Our customers change grippers by hand on small robots, several times a shift. We already make the robot half of a manual pneumatic tool changer and need the gripper-side plate for it, ready to fit to a gripper frame.

1. 1,500 a year, middle-priced. We are a machining shop with three-axis mills and no budget for dies.
2. Payload 20 kg, centred up to 100 mm off the axis, at 1.5 g. Ratings: 400 N pull, 60 N m bending, 100 N m torsion.
3. Repeatability 0.025 mm either way. The halves must meet in one position only.
4. Eight separate air or vacuum lines, -1 to 6 bar, to G1/8 ports.
5. Robot half, lock: three keyholes on a 70 mm circle, the first in line with the connector (item 9), take 13 mm h6 heads up to 12.5 mm above the coupling face. Slots for 8 mm necks swing under the heads and clamp 3.8 ± 0.025 mm above that face.
6. Robot half, boss: 54 mm h6, needs 3.7 mm of depth. Its shoulder needs 68.4 mm at the face, narrowing at 45° to 1.6 mm depth.
7. Robot half, air spigots: 34 mm circle, at 30, 70, 110 and 150° to either side of the connector. They seal in 10 mm H8 bores, 4 to 7 mm below the face. Optional shut-off valves open against a stop 10.3 mm below it.
8. Frame: two 30 mm profiles with size 6 slots, 80 mm apart and 9.2 mm deep with 3 mm lips. Fitted with a hand key, changer assembled.
9. Optional electrical connector: seat 43.5 mm off the axis; two M3 screws 16 mm apart, 11.35 mm below the face; two 3 mm dowels 20 mm apart, 5.35 mm below it.
10. Must also take our grippers without the frame: eight M5 on a 50 mm circle, the first in line with the connector; 20 mm register; 4 mm dowel 42 mm off the axis, opposite the connector. Every second M5 place also takes an M4 screw from the robot side.
11. A 16 mm hose passes through the middle.
12. Within 110 x 110 mm, 22 mm from coupling face to frame, and 400 g.

---

**One body or two**

The robot half fixes most of the coupling face, so my freedom lies behind it. I start with the loads. In daily work 20 kg at 1.5 g is 20 x 9.81 x 1.5 = 294 N. At 100 mm off the axis that makes 29 N m, about half the bending rating.

The frame's slots lie 80 mm apart, so I put its fixings on an 80 mm square, 56.6 mm from the axis. Our own grippers want a 50 mm circle. One body with ears could do both and would be 6 mm shorter, but with ears of 10 mm radius it needs stock 133 mm across, and the ears would stay on when no frame is used. I choose a round disc with a separate flat plate under it. The disc is 15.8 mm thick and the plate 6 mm, so the coupling face stands 21.8 mm above the frame, inside the 22 mm allowed.

The connector sets the disc's diameter. Its dowel holes reach 11.5 mm to either side of the flat's middle. A flat 43.5 mm from the axis of a 90 mm disc is 11.52 mm wide to either side, so 90 mm just holds them.

The thickness adds up from the face: 3.7 mm of recess, 8.1 mm of air socket and 4.0 mm of floor.

**What the lock pulls on**

Three heads must stand on the 70 mm circle. If I cut them from the disc's own aluminium, the lock plate would rub on aluminium at every change, and a worn head would scrap the disc. Threaded studs can be replaced, but a thread has too much play to place a head. I use separate pins of hardened 42CrMo4. Each has a flange that sets its height, a ground spigot that sets its place, and an M4 screw from behind.

Per pin, bending gives 60 / (1.5 x 0.035) = 1,143 N. The rated pull adds 400 / 3 = 133 N. Eight 10 mm sockets at 6 bar part the halves with 377 N, or 126 N a pin. That makes 1.4 kN. A class 12.9 M4 at 4 N m clamps with 4 / (0.2 x 0.004) = 5 kN, which is ample.

Torsion puts 100 / (3 x 0.035) = 952 N sideways on each pin. Friction under the flange holds about 5,000 x 0.15 = 750 N, so the spigot has to carry shear. It is 7.99 mm h6 in an 8 mm H7 bore. The flange's rim can't do this job: towards the middle its seat has a wall only 0.4 mm high, because the recess cuts the rest away. So the seat is 14 mm for a 13 mm flange and locates nothing sideways.

The 3.8 mm clamping height has a tolerance of 0.025 mm either way. I give 0.015 to the seat's depth and 0.010 to the pin. The flange lies 0.1 mm under the coupling face so that it can't hold the halves apart.

One pin stands next to an M5 place that must also take an M4 head from the robot side. A round flange would overhang that 7.6 mm counterbore by 0.3 mm. This pin gets a flat 5.5 mm from its axis, which leaves 0.7 mm clear.

**Eight lines past three pins**

Each line needs a way from a vertical socket to a port in the rim. Cross-drilled galleries would need plugs, and every plug is a possible leak. Instead I drill one straight 3 mm channel from the port's floor into the socket's wall. It meets the wall 7.1 mm below the coupling face, just under the zone where the spigot seals, and keeps at least 2.4 mm of metal to the mounting holes.

Six ports stand straight behind their sockets. At 110° the port would break into the bore of the pin at 120°, so I move that port to 103° on both sides. About 1.5 mm of metal then stands between port and pin bore. The channel runs 2.1 mm beside the port's axis and still aims at the middle of its socket.

Each port has a 13.8 mm spot face for a sealing ring, cut 44.3 mm from the axis so that it cleans up over its full width. A 90° cone on each socket's floor, its tip 10.3 mm below the coupling face, is the stop for the optional valves.

**Holding the disc and the frame**

Four M5 screws from below hold the disc to the plate. I leave out a dowel, as a plate hole under the disc's dowel hole would break into the countersink of one of the plate's side openings, which save mass. Friction carries the torsion. Class 10.9 screws at 9 N m give 9 kN each, so the joint grips (36,000 - 400) x 0.15 x 0.025 = 134 N m. Class 8.8 at 5 N m would grip only 74 N m.

At the frame, four M5 x 14 screws of class 8.8 run into slot nuts, with 5 kN each. On their longer arm they grip (20,000 - 400) x 0.15 x 0.0566 = 166 N m. Under the washer and the plate 7.4 mm of screw is left. That fills the nut under a 3 mm lip and stops 1.8 mm short of the slot's floor. The disc screws' heads hang between the profiles.

The plate is 6 mm of 7075-T6. In 4 mm I estimate 180 MPa at 60 N m and 400 N together. 6061-T6, with a yield of 240, would take that as a peak. As a load in every cycle it would miss, with a fatigue strength of 95, and a plate that cracks drops the gripper. In 6 mm the bending stress falls to 180 x (4/6)² = 80 MPa, against a fatigue strength of about 160 for bare 7075-T6 and less once anodised. This plate costs more than a laser-cut one of 4 mm, and all eight M5 screws must be 14 mm long, a less common length. Steel with a yield of 355 MPa would hold the peak in 3 mm, at 180 x (4/3)² = 320 MPa, but brings the whole to about 440 g.

The disc is 7075-T6. The pin screws' heads press on it with 5,000 / 22.6 = 221 MPa, too near the yield of 6061 for screws of which two are hidden once the plate is on. A steel disc would break the mass limit by itself.

**Making and fitting**

At 1,500 a year without dies, the disc is turned from a sawn slug and drilled from the rear. It is then indexed round the rim on the three-axis mill, located by its register and dowel hole. Recess, pin seats, pin bores and sockets are finished in one last set-up, because their positions relative to each other decide the repeatability. The disc is anodised with its fits masked. The pins are turned, hardened, ground and blackened. The plate is milled from 6 mm sheet, drilled and countersunk in a jig, tumbled and anodised. Screws, ribbed safety washers and slot nuts are bought.

The pins go in first, their screws with thread lock, since the plate covers two of the three. Then come the plate, the disc screws and the corner screws with their nuts. The corner screws stand outside the disc, so a 4 mm key reaches them from the robot side with everything assembled. This half has no cable of its own. Hoses screw into the rim, and the 18 mm bore is open for one more.

**Against the brief**

1. Volume and shop: met, no dies. Price: not costed.
2. Daily load: scaled from the 80 MPa, at most 80 x 294 / 400 = 59 MPa in the plate against a fatigue strength of about 160 bare and less once anodised. By the figures above the ratings hold as peaks. As a load in every cycle, full bending with full pull makes 80 MPa against that same strength. The 80 MPa is an estimate and the loss from anodising isn't known, so the plate is to be tested at both loads. Torsion needs a friction of at least 0.113 between disc and plate, so the faces must be clean; to be tested.
3. Repeatability: 54 H7 on h6 has 0.049 mm of play at most, or 0.0245 either way. Centring is met, with nothing to spare. Play in turning depends on the heads' fit in the robot half and is to be tested. The uneven sockets and three pins allow one position only: met.
4. Air: eight separate ways, met. Leakage, and flow through 3 mm, are to be tested. Over the plate a fitting may be at most 14 mm across its corners, which rules out many common ones. Which fittings the customers use is to be asked; wider ones need the plate cut back under the ports.
5. Lock: met, heads 11.2 mm high, if the slots' edges clear the 0.5 mm radius under the heads. Wear over several changes a shift is to be tested.
6. Boss and shoulder: the drawn sizes just equal the need, but both depths may come out 0.05 mm short and the mouth 0.3 mm small. Not met until these tolerances run only deeper and wider. The boss's front edge must be broken by 0.4 mm to clear the radius in the recess's corner.
7. Spigots and valve stops: met as drawn, with plain bores from 4.0 to 7.1 mm below the face and stops at 10.3 mm. The channel's height has only the general ±0.2 mm, which can bring it into the sealing zone. It needs a closer tolerance, and the sockets a shorter lead-in.
8. Frame: the fit is met. Whether the profiles' lips bear 5 kN at each nut is to be tested. If the disc is taken off the plate it may go back up to 0.3 mm from where it was, and the robot must be taught again.
9. Connector: positions are met. The dowel holes come within 0.02 mm of the flat's ends, so on a disc turned slightly small their mouths break out at the rim; further in they have metal all round. Before release, the dowel holes need a tolerance for their size and position together, and disc and flat need tolerances that keep the flat wide enough for it, so more than 23 mm.
10. Direct grippers: M5 threads, register and dowel are met. The M4 screw beside the first pin has no clearance past that pin's head (3.5 + 6.5 mm of radii on 10 mm between centres), so it has to be dropped in before the pin. That falls short of the brief, and whether it will do is still to be asked. If not, that pin's head needs a small flat on the screw's side.
11. Hose: met, 18 mm.
12. Size: met, 100 x 100 mm and 21.8 mm. Mass: about 396 g, too near 400 to call met until one is weighed.

The washers under the disc screws press on the plate with 9,000 / 41.5 = 217 MPa, close to the yield of 6061-T6. The plate's 7075-T6 yields at over 450 MPa, so it takes that.

design.py (build123d, millimetres) builds the pieces and their assembly, and ends with product, the parts list, where each made piece names the folder of its shop programs. Its other words: bodies: what moves as one, the first standing still; joints: a tree, each at 0 in the pose drawn; holds_by: the pair that keeps a setting, or hand, or load; order: each copy with the way it comes from, and how far; show: about six seconds of the product at work; stands: false if it is held, hung or bolted down; mounted: what a wall, door or bench holds; comes_out: pulls right out; part_of: the larger machine; carries: the load of its use; yearly: how many are made in a year; spec: the ratings, loads, sizes and flows of such a product; tools: tool points with their payload; tolerances: datums, sizes and fits that matter, by piece.

FILE: design.py
"""Manual round tool changer, size 90, gripper half, on its adapter plate for slotted profiles."""

import math

from build123d import *


# ---- Disc. Its rear face is z = 0; bearings count in degrees from the middle of the connector flat (+y).
DISC_D = 90
DISC_T = 15.8
EDGE = 0.3  # broken edges and lead-ins
STEP_MOUTH_D = 68.4  # outer step of the recess, with a 45 degree wall
STEP_DEPTH = 1.6
RECESS_D = 54  # inner step, H7: it centres the robot half's h6 boss within 0.025 either way
RECESS_DEPTH = 3.7
RECESS_R = 0.4
BORE_D = 18
REGISTER_D = 20  # H7, centres a gripper
REGISTER_DEPTH = 4
DOWEL_D = 4  # H8, for an ISO 2338 pin that clocks a gripper
DOWEL_DEPTH = 5
DOWEL_AT = 42  # opposite the flat
STEP_Z = DISC_T - STEP_DEPTH
FLOOR_Z = DISC_T - RECESS_DEPTH

# Mounting threads: eight M5, through. Those on the main axes are counterbored from the coupling face.
M5, M5_PITCH, M5_CORE = 5, 0.8, 4.2
MOUNT_CIRCLE = 50
MOUNT_COUNT = 8
MOUNT_BORE_D = 7.6
MOUNT_BORE_DEPTH = 4.6  # under the recess floor

# Air ways: socket, radial channel, port. Each pair is (bearing of the socket, bearing of its port), and is mirrored.
HALF_WAYS = ((30, 30), (70, 70), (110, 103), (150, 150))  # the third port stands aside for a locking pin
AIR_WAYS = [(-socket, -port) for socket, port in reversed(HALF_WAYS)] + list(HALF_WAYS)
SOCKET_CIRCLE = 34
SOCKET_D = 10  # H8, the robot half's spigot seals in it
SOCKET_DEPTH = 8.1
LIFTER_D, LIFTER_TIP_D = 4, 1
CHANNEL_D = 3
PORT_D, PORT_PITCH, PORT_CORE_D = 9.728, 0.907, 8.8  # G1/8 to ISO 228-1
PORT_Z = 7.2
PORT_DEPTH = 10
PORT_CORE_DEPTH = 11.5
PORT_MOUTH_D = 10
SPOT_FACE_D = 13.8  # seats a DIN 7603 ring 10 x 13.5; over the plate, a fitting has room to turn if it is 14 across corners at most
SPOT_FACE_AT = 44.3
SOCKET_Z = FLOOR_Z - SOCKET_DEPTH
LIFTER_H = (LIFTER_D - LIFTER_TIP_D) / 2

# Flat for the optional electrical connector
FLAT_AT = 43.5
M3, M3_PITCH, M3_CORE = 3, 0.5, 2.5
PLUG_SCREW_SPAN, PLUG_SCREW_DEPTH, PLUG_SCREW_Z = 16, 8, DISC_T - 11.35
PLUG_DOWEL_D = 3  # H7, for ISO 2338 pins
PLUG_DOWEL_SPAN, PLUG_DOWEL_DEPTH, PLUG_DOWEL_Z = 20, 7.5, DISC_T - 5.35

# Blind holes go on past their thread or reamed length
TAP_RUN_OUT = 1.5
REAM_RUN_OUT = 0.5
REAM_STOCK = 0.1  # on the diameter
DRILL_POINT = 140

# ---- Locking pins. The underside of the flange is z = 0.
PIN_CIRCLE = 70
PIN_COUNT = 3
PIN_D = 13  # head and flange, ground h6: the heads clock the halves and pass the torque
PIN_HEIGHT = 11.2  # above the coupling face
LOCK_H = 3.8  # coupling face to the underside of the heads, where the lock plate clamps; seat and pin together hold it within 0.025 either way
FLANGE_SET_BACK = 0.1  # under the coupling face, so that no flange keeps the halves apart
PIN_EDGE = 0.2
FLANGE_FLAT_AT = 5.5  # on the pin that stands beside a counterbore
NECK_D, NECK_R = 8, 0.5
LEAD_IN_L, LEAD_IN_ANGLE, CROWN_R = 4, 15, 0.6
M4, M4_PITCH, M4_CORE = 4, 0.7, 3.3
PIN_MOUTH_D = 3.9
PIN_THREAD_L = 9
SPIGOT_BORE_D, SPIGOT_PLAY, SPIGOT_L = 8, 0.01, 5  # bore H7, spigot h6: 0.01 to 0.034 of play; the spigot carries the torque in shear
SPIGOT_CHAMFER = 0.5
SPIGOT_MOUTH_D = 9.2  # clears the radius under the flange
SPIGOT_BORE_DEPTH = SPIGOT_L + 0.5
SEAT_D, SEAT_DEPTH, SEAT_EDGE = 14, 2, 0.1
PIN_SCREW_L, PIN_SCREW_HOLE_D = 12, 4.5  # class 12.9 at 4 N m: 5 kN against a pull of 1.4 kN
PIN_SCREW_BORE_D, PIN_SCREW_BORE_DEPTH = 7.5, 4.4
SPIGOT_D = SPIGOT_BORE_D - SPIGOT_PLAY
SEAT_Z = DISC_T - SEAT_DEPTH
FLANGE_T = SEAT_DEPTH - FLANGE_SET_BACK
HEAD_Z = SEAT_DEPTH + LOCK_H
PIN_TOP_Z = SEAT_DEPTH + PIN_HEIGHT
CROWN_D = PIN_D - 2 * LEAD_IN_L * math.tan(math.radians(LEAD_IN_ANGLE))

# ---- Adapter plate. Its underside is z = 0.
PLATE_T = 6  # keeps the bending stress at full rating to about 80 MPa
PLATE_WAIST = 90
EAR_PITCH = 80
EAR_R = 10
EAR_BLEND_R = 5
PLATE_EDGE_R = 0.4  # from tumbling
PLATE_HOLE_D = 5.3  # ISO 273 fine for M5
CENTRE_OPENING_D = 39
SIDE_OPENING_D, SIDE_OPENING_SPAN, SIDE_OPENING_COUNT = 15, 64.5, 4
SIDE_OPENING_MOUTH_D = 16.2  # countersunk on the disc's side

# ---- Bought parts
CAP_HEADS = {M4: (7, 3), M5: (8.5, 4)}
KEY_LEAD_IN, KEY_FLOOR_DEPTH = 0.1, 0.6  # the socket's countersink, past its corners, and the cone of its floor
CORNER_SCREW_L = 14  # class 8.8 at 5 N m; over a lip of 3 it fills the whole nut, and stops 1.8 short of the slot's floor
DISC_SCREW_L, DISC_SCREW_CLASS = 14, "10.9"  # zinc flake coated, tightened to 9 N m
KNURL_COUNT, KNURL_W, KNURL_DEPTH, KNURL_FROM = 56, 0.3, 0.07, 1
WASHER_BORE, WASHER_D, WASHER_T, WASHER_EDGE = 5.3, 9, 0.6, 0.2  # ribbed conical safety washer S 5, drawn pressed flat
WASHER_RIBS, WASHER_GROOVE_W, WASHER_GROOVE_DEPTH, WASHER_GROOVE_SKEW = 40, 0.3, 0.45, 30
NUT_L, NUT_W, NUT_H = 20, 10.5, 5.4  # for slot 6 of the 30 series profiles, 9.2 deep with lips 3 thick
NUT_RIB_W, NUT_RIB_H = 5, 1.4
NUT_SIDE_H = 1.2  # upright under the shoulders; the belly below is one arc
NUT_CORNER_R = 0.6
NUT_GROOVE_SPAN, NUT_GROOVE_R, NUT_GROOVE_DEPTH = 7.4, 0.8, 0.3
NUT_DROP = 2  # how far a nut is let down, so that the profile's lips slide in over it

# ---- Heights in the assembly, from the tips of its corner screws
PLATE_Z = CORNER_SCREW_L - WASHER_T - PLATE_T
DISC_Z = PLATE_Z + PLATE_T

ON_BASE = (Align.CENTER, Align.CENTER, Align.MIN)


def at_bearing(radius, bearing):
    """x and y of a point at that bearing from the connector flat."""
    return radius * math.sin(math.radians(bearing)), radius * math.cos(math.radians(bearing))


def channel_offset(socket, port):
    """How far a channel lies beside its port's axis, so that it aims at the middle of its socket."""
    return SOCKET_CIRCLE / 2 * math.sin(math.radians(port - socket))


def rim_plane(distance, bearing):
    """A plane square to the radius at that bearing, level with the rear face: its z points outward and its y up."""
    return Plane(origin=(*at_bearing(distance, bearing), 0), x_dir=(*at_bearing(1, bearing - 90), 0), z_dir=(*at_bearing(1, bearing), 0))


def point_length(d):
    """Length of a drill's point."""
    return d / 2 / math.tan(math.radians(DRILL_POINT / 2))


PIN_PLACES = [at_bearing(PIN_CIRCLE / 2, k * 360 / PIN_COUNT) for k in range(PIN_COUNT)]
MOUNT_PLACES = [at_bearing(MOUNT_CIRCLE / 2, k * 360 / MOUNT_COUNT) for k in range(MOUNT_COUNT)]
COUNTERBORE_PLACES, DISC_SCREW_PLACES = MOUNT_PLACES[0::2], MOUNT_PLACES[1::2]
SOCKET_PLACES = [at_bearing(SOCKET_CIRCLE / 2, socket) for socket, _ in AIR_WAYS]
SIDE_OPENING_PLACES = [at_bearing(SIDE_OPENING_SPAN / 2, k * 360 / SIDE_OPENING_COUNT) for k in range(SIDE_OPENING_COUNT)]
EAR_PLACES = [(x * EAR_PITCH / 2, y * EAR_PITCH / 2) for x, y in ((-1, -1), (1, -1), (1, 1), (-1, 1))]
REAR_FACE = Plane(origin=(0, 0, 0), x_dir=(1, 0, 0), z_dir=(0, 0, -1))


def corners(sketch, *places):
    """The vertices of a sketch at those places."""
    return [sketch.vertices().sort_by_distance((*place, 0))[0] for place in places]


def hole_form(*outline):
    """The room of a stepped hole that goes down from z = 0: (diameter, depth) from its mouth to its axis. It is open above."""
    with BuildPart() as form:
        with BuildSketch(Plane.XZ):
            with BuildLine():
                Polyline((0, DISC_T), (outline[0][0] / 2, DISC_T), *[(d / 2, -depth) for d, depth in outline], close=True)
            make_face()
        revolve(axis=Axis.Z)
    return form.part


def blind_form(d, depth, core, run_out, lead_in=0):
    """A tapped or reamed blind hole over the drilled one."""
    mouth = [(d + 2 * lead_in, 0), (d, lead_in)] if lead_in else [(d, 0)]
    return hole_form(*mouth, (d, depth), (core, depth), (core, depth + run_out), (0, depth + run_out + point_length(core)))


def make_disc():
    socket = hole_form((SOCKET_D + 2 * EDGE, 0), (SOCKET_D, EDGE), (SOCKET_D, SOCKET_DEPTH), (LIFTER_D, SOCKET_DEPTH),
                       (LIFTER_TIP_D, SOCKET_DEPTH - LIFTER_H), (0, SOCKET_DEPTH - LIFTER_H))
    port = hole_form((SPOT_FACE_D, 0), (PORT_MOUTH_D, 0), (PORT_D, (PORT_MOUTH_D - PORT_D) / 2), (PORT_D, PORT_DEPTH),
                     (PORT_CORE_D, PORT_DEPTH), (PORT_CORE_D, PORT_CORE_DEPTH), (0, PORT_CORE_DEPTH))
    bored, drilled = SEAT_DEPTH + SPIGOT_BORE_DEPTH, SEAT_DEPTH + SPIGOT_BORE_DEPTH + REAM_RUN_OUT
    pin_seat = hole_form((SEAT_D + 2 * SEAT_EDGE, 0), (SEAT_D, SEAT_EDGE), (SEAT_D, SEAT_DEPTH),
                         (SPIGOT_MOUTH_D, SEAT_DEPTH), (SPIGOT_BORE_D, SEAT_DEPTH + (SPIGOT_MOUTH_D - SPIGOT_BORE_D) / 2),
                         (SPIGOT_BORE_D, bored), (SPIGOT_BORE_D - REAM_STOCK, bored), (SPIGOT_BORE_D - REAM_STOCK, drilled), (0, drilled))
    dowel_hole = blind_form(DOWEL_D, DOWEL_DEPTH, DOWEL_D - REAM_STOCK, REAM_RUN_OUT, EDGE)
    plug_dowel_hole = blind_form(PLUG_DOWEL_D, PLUG_DOWEL_DEPTH, PLUG_DOWEL_D - REAM_STOCK, REAM_RUN_OUT)
    plug_thread = blind_form(M3, PLUG_SCREW_DEPTH, M3_CORE, TAP_RUN_OUT, EDGE)
    with BuildPart() as disc:
        # Turned body: rim, stepped recess, bore and register
        with BuildSketch(Plane.XZ) as section:
            with BuildLine():
                Polyline((REGISTER_D / 2, 0), (DISC_D / 2, 0), (DISC_D / 2, DISC_T), (STEP_MOUTH_D / 2, DISC_T), (STEP_MOUTH_D / 2 - STEP_DEPTH, STEP_Z),
                         (RECESS_D / 2, STEP_Z), (RECESS_D / 2, FLOOR_Z), (BORE_D / 2, FLOOR_Z), (BORE_D / 2, REGISTER_DEPTH), (REGISTER_D / 2, REGISTER_DEPTH), close=True)
            make_face()
            chamfer(corners(section, (REGISTER_D / 2, 0), (DISC_D / 2, 0), (DISC_D / 2, DISC_T), (RECESS_D / 2, STEP_Z), (BORE_D / 2, FLOOR_Z)), EDGE)
            fillet(corners(section, (RECESS_D / 2, FLOOR_Z), (REGISTER_D / 2, REGISTER_DEPTH)), RECESS_R)
        revolve(axis=Axis.Z)
        # Connector flat with its threads and dowel holes
        with BuildSketch(Plane.YZ):
            with BuildLine():
                Polyline((FLAT_AT - EDGE, 0), (DISC_D, 0), (DISC_D, DISC_T), (FLAT_AT - EDGE, DISC_T), (FLAT_AT, DISC_T - EDGE), (FLAT_AT, EDGE), close=True)
            make_face()
        extrude(amount=DISC_D / 2, both=True, mode=Mode.SUBTRACT)
        with Locations(rim_plane(FLAT_AT, 0)):
            with Locations((-PLUG_SCREW_SPAN / 2, PLUG_SCREW_Z), (PLUG_SCREW_SPAN / 2, PLUG_SCREW_Z)):
                add(plug_thread, mode=Mode.SUBTRACT)
            with Locations((-PLUG_DOWEL_SPAN / 2, PLUG_DOWEL_Z), (PLUG_DOWEL_SPAN / 2, PLUG_DOWEL_Z)):
                add(plug_dowel_hole, mode=Mode.SUBTRACT)
        # Air sockets, ports, and the channels between them
        with Locations(*[(x, y, FLOOR_Z) for x, y in SOCKET_PLACES]):
            add(socket, mode=Mode.SUBTRACT)
        for socket_bearing, port_bearing in AIR_WAYS:
            with Locations(rim_plane(SPOT_FACE_AT, port_bearing)):
                with Locations((0, PORT_Z)):
                    add(port, mode=Mode.SUBTRACT)
                with Locations((channel_offset(socket_bearing, port_bearing), PORT_Z)):
                    Hole(CHANNEL_D / 2, SPOT_FACE_AT - SOCKET_CIRCLE / 2)
        # Mounting threads and their counterbores
        with Locations(*[REAR_FACE.shift_origin((x, y, 0)) for x, y in MOUNT_PLACES]):
            CounterSinkHole(M5 / 2, M5 / 2 + EDGE, counter_sink_angle=90)
        with Locations(*[(x, y, FLOOR_Z - MOUNT_BORE_DEPTH) for x, y in COUNTERBORE_PLACES]):
            Cylinder(MOUNT_BORE_D / 2, DISC_T, align=ON_BASE, mode=Mode.SUBTRACT)
        # Pin seats from the coupling face, pin screws and dowel from the rear
        with Locations(*[(x, y, DISC_T) for x, y in PIN_PLACES]):
            add(pin_seat, mode=Mode.SUBTRACT)
        with Locations(*[REAR_FACE.shift_origin((x, y, 0)) for x, y in PIN_PLACES]):
            CounterBoreHole(PIN_SCREW_HOLE_D / 2, PIN_SCREW_BORE_D / 2, PIN_SCREW_BORE_DEPTH)
            CounterSinkHole(PIN_SCREW_BORE_D / 2, PIN_SCREW_BORE_D / 2 + EDGE, PIN_SCREW_BORE_DEPTH, counter_sink_angle=90)
        with Locations(REAR_FACE.shift_origin((0, -DOWEL_AT, 0))):
            add(dowel_hole, mode=Mode.SUBTRACT)
    return disc.part


def make_locking_pin():
    with BuildPart() as pin:
        with BuildSketch(Plane.XZ) as section:
            with BuildLine():
                Polyline((M4 / 2, -SPIGOT_L), (SPIGOT_D / 2, -SPIGOT_L), (SPIGOT_D / 2, 0), (PIN_D / 2, 0), (PIN_D / 2, FLANGE_T), (NECK_D / 2, FLANGE_T),
                         (NECK_D / 2, HEAD_Z), (PIN_D / 2, HEAD_Z), (PIN_D / 2, PIN_TOP_Z - LEAD_IN_L), (CROWN_D / 2, PIN_TOP_Z), (M4_CORE / 2, PIN_TOP_Z),
                         (M4_CORE / 2, PIN_THREAD_L - SPIGOT_L), (M4 / 2, PIN_THREAD_L - SPIGOT_L), close=True)
            make_face()
            chamfer(corners(section, (SPIGOT_D / 2, -SPIGOT_L)), SPIGOT_CHAMFER)
            chamfer(corners(section, (PIN_D / 2, 0), (PIN_D / 2, FLANGE_T), (PIN_D / 2, HEAD_Z)), PIN_EDGE)
            chamfer(corners(section, (M4 / 2, -SPIGOT_L)), PIN_EDGE)
            chamfer(corners(section, (M4_CORE / 2, PIN_TOP_Z)), (PIN_MOUTH_D - M4_CORE) / 2)
            fillet(corners(section, (SPIGOT_D / 2, 0), (NECK_D / 2, FLANGE_T), (NECK_D / 2, HEAD_Z)), NECK_R)
            fillet(corners(section, (CROWN_D / 2, PIN_TOP_Z)), CROWN_R)
        revolve(axis=Axis.Z)
    return pin.part


def make_locking_pin_with_flat():
    blank = make_locking_pin()
    with BuildPart() as pin:
        add(blank)
        # The flat keeps the flange clear of the counterbore beside it
        with Locations((0, -FLANGE_FLAT_AT, 0)):
            Box(PIN_D, PIN_D, FLANGE_T, align=(Align.CENTER, Align.MAX, Align.MIN), mode=Mode.SUBTRACT)
    return pin.part


def plate_outline():
    with BuildSketch() as outline:
        Rectangle(PLATE_WAIST, PLATE_WAIST)
        with Locations(*EAR_PLACES):
            Circle(EAR_R)
        fillet([v for v in outline.vertices() if math.isclose(max(abs(v.X), abs(v.Y)), PLATE_WAIST / 2, abs_tol=1e-6)], EAR_BLEND_R)
    return outline.sketch


def make_adapter_plate():
    outline = plate_outline()
    with BuildPart() as plate:
        with BuildSketch():
            add(outline)
            Circle(CENTRE_OPENING_D / 2, mode=Mode.SUBTRACT)
        extrude(amount=PLATE_T)
        fillet(plate.edges().filter_by(Plane.XY), PLATE_EDGE_R)
        with Locations(*[(x, y, PLATE_T) for x, y in SIDE_OPENING_PLACES]):
            CounterSinkHole(SIDE_OPENING_D / 2, SIDE_OPENING_MOUTH_D / 2, counter_sink_angle=90)
        with Locations(*[(x, y, PLATE_T) for x, y in EAR_PLACES + DISC_SCREW_PLACES]):
            CounterSinkHole(PLATE_HOLE_D / 2, PLATE_HOLE_D / 2 + EDGE, counter_sink_angle=90)
    return plate.part


def make_cap_screw(d, length, knurled=False):
    """ISO 4762; the face that bears is z = 0."""
    head, key = CAP_HEADS[d]
    mouth, key_depth = key / math.cos(math.radians(30)) + 2 * KEY_LEAD_IN, 0.55 * d
    socket_cones = hole_form((mouth, 0), (key - 2 * KEY_LEAD_IN, (mouth - key) / 2 + KEY_LEAD_IN), (key - 2 * KEY_LEAD_IN, key_depth), (0, key_depth + KEY_FLOOR_DEPTH))
    with BuildPart() as screw:
        Cylinder(head / 2, d, align=ON_BASE)
        fillet(screw.edges().sort_by(Axis.Z)[-1], d / 8)
        with Locations((0, 0, -length)):
            Cylinder(d / 2, length, align=ON_BASE)
        chamfer(screw.edges().sort_by(Axis.Z)[0], 0.12 * d)
        with BuildSketch(Plane.XY.offset(d)):
            RegularPolygon(key / 2, 6, major_radius=False)
        extrude(amount=-key_depth, mode=Mode.SUBTRACT)
        with Locations((0, 0, d)):
            add(socket_cones, mode=Mode.SUBTRACT)
        if knurled:
            with BuildSketch(Plane.XY.offset(KNURL_FROM)):
                with PolarLocations(head / 2, KNURL_COUNT):
                    Polygon((-KNURL_DEPTH, 0), (0, -KNURL_W / 2), (KNURL_DEPTH, 0), (0, KNURL_W / 2))
            extrude(amount=d, mode=Mode.SUBTRACT)
    return screw.part


def make_safety_washer():
    with BuildPart() as washer:
        with BuildSketch():
            Circle(WASHER_D / 2)
            Circle(WASHER_BORE / 2, mode=Mode.SUBTRACT)
        extrude(amount=WASHER_T)
        chamfer(washer.edges().group_by(Axis.Z)[-1].sort_by(SortBy.RADIUS)[-1], WASHER_EDGE)
        with BuildSketch(Plane.XY.offset(WASHER_T)):
            with PolarLocations(WASHER_D / 2, WASHER_RIBS):
                Rectangle((WASHER_D - WASHER_BORE) / 2, WASHER_GROOVE_W, rotation=WASHER_GROOVE_SKEW)
        extrude(amount=-WASHER_GROOVE_DEPTH, mode=Mode.SUBTRACT)
    return washer.part


def make_slot_nut():
    """The top of its rib is z = 0, and the slot runs along x."""
    half = [(NUT_RIB_W / 2, 0), (NUT_RIB_W / 2, -NUT_RIB_H), (NUT_W / 2, -NUT_RIB_H), (NUT_W / 2, -NUT_RIB_H - NUT_SIDE_H)]
    with BuildPart() as nut:
        with BuildSketch(Plane.YZ) as section:
            with BuildLine():
                back = Polyline(*[(-y, z) for y, z in reversed(half)], *half)
                ThreePointArc(back @ 1, (0, -NUT_H), back @ 0)
            make_face()
            fillet(corners(section, *[(side * y, z) for y, z in half[2:] for side in (-1, 1)]), NUT_CORNER_R)
            with Locations(*[(side * NUT_GROOVE_SPAN / 2, NUT_GROOVE_R - NUT_GROOVE_DEPTH - NUT_RIB_H) for side in (-1, 1)]):
                Circle(NUT_GROOVE_R, mode=Mode.SUBTRACT)
        extrude(amount=NUT_L / 2, both=True)
        Hole(M5 / 2)
    return nut.part


if __name__ == "__main__":
    pin, washer, nut = make_locking_pin(), make_safety_washer(), make_slot_nut()
    pin_screw = make_cap_screw(M4, PIN_SCREW_L)
    disc_screw = make_cap_screw(M5, DISC_SCREW_L, knurled=True)
    corner_screw = make_cap_screw(M5, CORNER_SCREW_L, knurled=True)
    HEAD_DOWN = (180, 0, 0)
    assembly = Compound(children=[
        Location((0, 0, DISC_Z)) * make_disc(),  # Disc-1
        Location((*PIN_PLACES[0], DISC_Z + SEAT_Z)) * make_locking_pin_with_flat(),  # Locking pin with flat-1
        *[Location((x, y, DISC_Z + SEAT_Z)) * pin for x, y in PIN_PLACES[1:]],  # Locking pin
        *[Location((x, y, DISC_Z + PIN_SCREW_BORE_DEPTH), HEAD_DOWN) * pin_screw for x, y in PIN_PLACES],  # Pin screw, thread lock
        Location((0, 0, PLATE_Z)) * make_adapter_plate(),  # Adapter plate-1
        *[Location((x, y, DISC_Z)) * washer for x, y in EAR_PLACES],  # Safety washer
        *[Location((x, y, PLATE_Z), HEAD_DOWN) * washer for x, y in DISC_SCREW_PLACES],  # Safety washer
        *[Location((x, y, PLATE_Z - WASHER_T), HEAD_DOWN) * disc_screw for x, y in DISC_SCREW_PLACES],  # Disc screw
        *[Location((x, y, DISC_Z + WASHER_T)) * corner_screw for x, y in EAR_PLACES],  # Corner screw
        *[Location((x, y, PLATE_Z)) * nut for x, y in EAR_PLACES],  # Slot nut
    ])

PAYLOAD_KG, RATED_N, RATED_TORSION_NM, RATED_BENDING_NM, RATED_BAR = 20, 400, 100, 60, 6
UP, DOWN = [0, 0, 1], [0, 0, -1]
CORNERS = range(1, len(EAR_PLACES) + 1)
PINS = ["Locking pin with flat-1", "Locking pin-1", "Locking pin-2"]
RECESS_MIDDLE = [0, 0, (STEP_Z + FLOOR_Z) / 2]
SLACKEN = NUT_DROP / M5_PITCH * 360
UNDO = math.ceil(PLATE_Z / M5_PITCH) * 360  # whole turns until a nut is off its screw


def copies(piece, first, last):
    return [f"{piece}-{k}" for k in range(first, last + 1)]


def key_turned(angle, ears):
    """Those corner screws turned by that angle, while the profile's slot keeps their nuts from turning with them."""
    return {f"{joint} {k}": way * angle for k in ears for joint, way in (("corner screw", 1), ("slot nut", -1))}


# No motor, sensor, board or cable belongs to this half: the lever and the seals are on the robot half, and the connector is an option.
product = {
    "name": "Manual pneumatic tool changer, gripper half with adapter plate",
    "yearly": 1500,
    "pieces": {
        "Disc": {"folder": "disc", "material": "aluminium 7075-T6", "finish": "#2e2a29 anodised"},
        "Locking pin": {"folder": "locking_pin", "material": "alloy steel 42CrMo4", "finish": "blackened steel"},
        "Locking pin with flat": {"folder": "locking_pin_with_flat", "material": "alloy steel 42CrMo4", "finish": "blackened steel"},
        "Adapter plate": {"folder": "adapter_plate", "material": "aluminium 7075-T6", "finish": "anodised aluminium"},
        "Pin screw, thread lock": {"bought": f"ISO4762 M4x{PIN_SCREW_L}", "finish": "blackened steel"},
        "Disc screw": {"bought": f"ISO4762 M5x{DISC_SCREW_L} {DISC_SCREW_CLASS}", "finish": "zinc steel"},
        "Corner screw": {"bought": f"ISO4762 M5x{CORNER_SCREW_L}", "finish": "zinc steel"},
        "Safety washer": {"bought": "ribbed safety lock washer S 5, 5.3 x 9 x 0.6, spring steel, zinc plated", "material": "spring steel", "finish": "zinc steel", "grams": 0.2},
        "Slot nut": {"bought": "T-slot nut for profile, M5, 20 x 10.5 x 5.4, rib 5 wide, steel, zinc plated", "material": "mild steel", "finish": "zinc steel", "grams": 5.5,
                     "threads": [{"male": False, "d": M5, "pitch": M5_PITCH, "from": [0, 0, 0], "to": [0, 0, -NUT_H]}]},
    },
    "bodies": {
        "changer": ["Disc-1", "Adapter plate-1"],
        **{f"corner screw {k}": [f"Corner screw-{k}"] for k in CORNERS},
        **{f"slot nut {k}": [f"Slot nut-{k}"] for k in CORNERS},
    },
    "joints": [
        *[{"name": f"corner screw {k}", "type": "hinge", "on": "changer", "moves": f"corner screw {k}", "at": [x, y, DISC_Z], "axis": UP,
           "holds_by": [f"Safety washer-{k}", f"Corner screw-{k}"]}
          for k, (x, y) in zip(CORNERS, EAR_PLACES)],
        *[{"name": f"slot nut {k}", "type": "screw", "on": f"corner screw {k}", "moves": f"slot nut {k}", "at": [x, y, PLATE_Z], "axis": UP,
           "pitch": M5_PITCH, "range": [-UNDO, 0], "comes_out": True}
          for k, (x, y) in zip(CORNERS, EAR_PLACES)],
    ],
    "order": [
        {"put": ["Disc-1"]},
        {"put": PINS, "from": UP, "travel": 20},
        {"put": copies("Pin screw, thread lock", 1, 3), "from": DOWN, "travel": 25},
        {"put": ["Adapter plate-1"], "from": DOWN, "travel": 20},
        {"put": copies("Safety washer", 5, 8), "from": DOWN, "travel": 15},
        {"put": copies("Disc screw", 1, 4), "from": DOWN, "travel": 25},
        {"put": copies("Safety washer", 1, 4), "from": UP, "travel": 15},
        {"put": copies("Slot nut", 1, 4), "from": DOWN, "travel": 15},
        {"put": copies("Corner screw", 1, 4), "from": UP, "travel": 25},
    ],
    # Fitting it to a gripper frame: the nuts are let down to take the profiles' lips, then drawn up crosswise
    "show": [
        {"move": key_turned(SLACKEN, CORNERS), "seconds": 2},
        {"move": key_turned(0, CORNERS[0::2]), "seconds": 2},
        {"move": key_turned(0, CORNERS[1::2]), "seconds": 2},
    ],
    # In use the robot half's lock plate draws the pins up and the coupling face against itself, and the gripper frame hangs from the slot nuts.
    "part_of": "manual tool changer between a robot's wrist and its gripper",
    "stands": False,
    "mounted": PINS,
    "tools": [{"on": "Adapter plate-1", "at": [0, 0, PLATE_Z], "payload_kg": PAYLOAD_KG}],
    "carries": [{"on": copies("Slot nut", 1, 4), "newtons": RATED_N}],
    "tolerances": {
        # Datums: the coupling face, the recess and a pin's bore. They are finished in one set-up, with the pin seats and the sockets
        "Disc": {"general": "ISO 2768-mK", "datums": [[(DISC_D + STEP_MOUTH_D) / 4, 0, DISC_T], RECESS_MIDDLE, [*PIN_PLACES[0], SEAT_Z - SPIGOT_L / 2]],
                 "features": [
                     {"at": RECESS_MIDDLE, "d": RECESS_D, "size": "H7", "ra": 0.8},
                     *[{"at": [x, y, SEAT_Z - SPIGOT_L / 2], "d": SPIGOT_BORE_D, "size": "H7", "position": 0.02} for x, y in PIN_PLACES],
                     *[{"at": [x + (SEAT_D + SPIGOT_MOUTH_D) / 4, y, SEAT_Z], "place": 0.015} for x, y in PIN_PLACES],
                     *[{"at": [x, y, FLOOR_Z - 2], "d": SOCKET_D, "size": "H8", "position": 0.05, "ra": 0.8} for x, y in SOCKET_PLACES],
                     {"at": [(RECESS_D + STEP_MOUTH_D) / 4, 0, STEP_Z], "place": 0.05},
                     {"at": [0, (BORE_D + SOCKET_CIRCLE) / 4, FLOOR_Z], "place": 0.05},
                     {"at": [DOWEL_AT, 0, 0], "place": 0.05},
                     {"at": [0, 0, REGISTER_DEPTH / 2], "d": REGISTER_D, "size": "H7", "position": 0.04, "ra": 0.8},
                     {"at": [0, -DOWEL_AT, DOWEL_DEPTH / 2], "d": DOWEL_D, "size": "H8", "position": 0.04},
                     *[{"at": [side * PLUG_DOWEL_SPAN / 2, FLAT_AT - PLUG_DOWEL_DEPTH / 2, PLUG_DOWEL_Z], "d": PLUG_DOWEL_D, "size": "H7"} for side in (-1, 1)],
                 ]},
        # Datums: the flange's underside and the spigot. The lock plate bears under all three heads at once
        **{name: {"general": "ISO 2768-mK", "datums": [[(PIN_D + SPIGOT_MOUTH_D) / 4, 0, 0], [SPIGOT_D / 2, 0, -SPIGOT_L / 2]],
                  "features": [
                      {"at": [SPIGOT_D / 2, 0, -SPIGOT_L / 2], "d": SPIGOT_D, "size": "h6"},
                      {"at": [PIN_D / 2, 0, (HEAD_Z + PIN_TOP_Z - LEAD_IN_L) / 2], "d": PIN_D, "size": "h6", "position": 0.01, "ra": 0.4},
                      {"at": [NECK_D / 2, 0, (FLANGE_T + HEAD_Z) / 2], "d": NECK_D, "size": "h8", "position": 0.02},
                      {"at": [(PIN_D + NECK_D) / 4, 0, HEAD_Z], "place": 0.01, "ra": 0.4},
                      {"at": [(PIN_D + NECK_D) / 4, 0, FLANGE_T], "place": 0.05},
                  ]} for name in ("Locking pin", "Locking pin with flat")},
    },
    "spec": {
        "size": [EAR_PITCH + 2 * EAR_R, EAR_PITCH + 2 * EAR_R, None],
        "grams": 396,
        "mates": [["Disc-1", "G1/8"], ["Disc-1", f"PCD {MOUNT_CIRCLE}"], ["Adapter plate-1", f"holes {EAR_PITCH}"]],
        # The rated bending and torsion are moments; each is stated as the rated force on a lever
        "loads": [
            {"in": "Disc-1", "bar": RATED_BAR},
            {"on": "Adapter plate-1", "newtons": RATED_N, "way": [1, 0, 0], "at": [0, 0, DISC_Z + DISC_T - 1000 * RATED_BENDING_NM / RATED_N]},
            {"on": "Adapter plate-1", "newtons": RATED_N, "way": [1, 0, 0], "at": [0, 1000 * RATED_TORSION_NM / RATED_N, PLATE_Z]},
        ],
        "flows": [{"of": "air", "bar": RATED_BAR, "bore": CHANNEL_D,
                   "in": [*at_bearing(SOCKET_CIRCLE / 2, socket), DISC_Z + FLOOR_Z - 1], "out": [*at_bearing(SPOT_FACE_AT - 1, port), DISC_Z + PORT_Z]}
                  for socket, port in AIR_WAYS],
    },
}
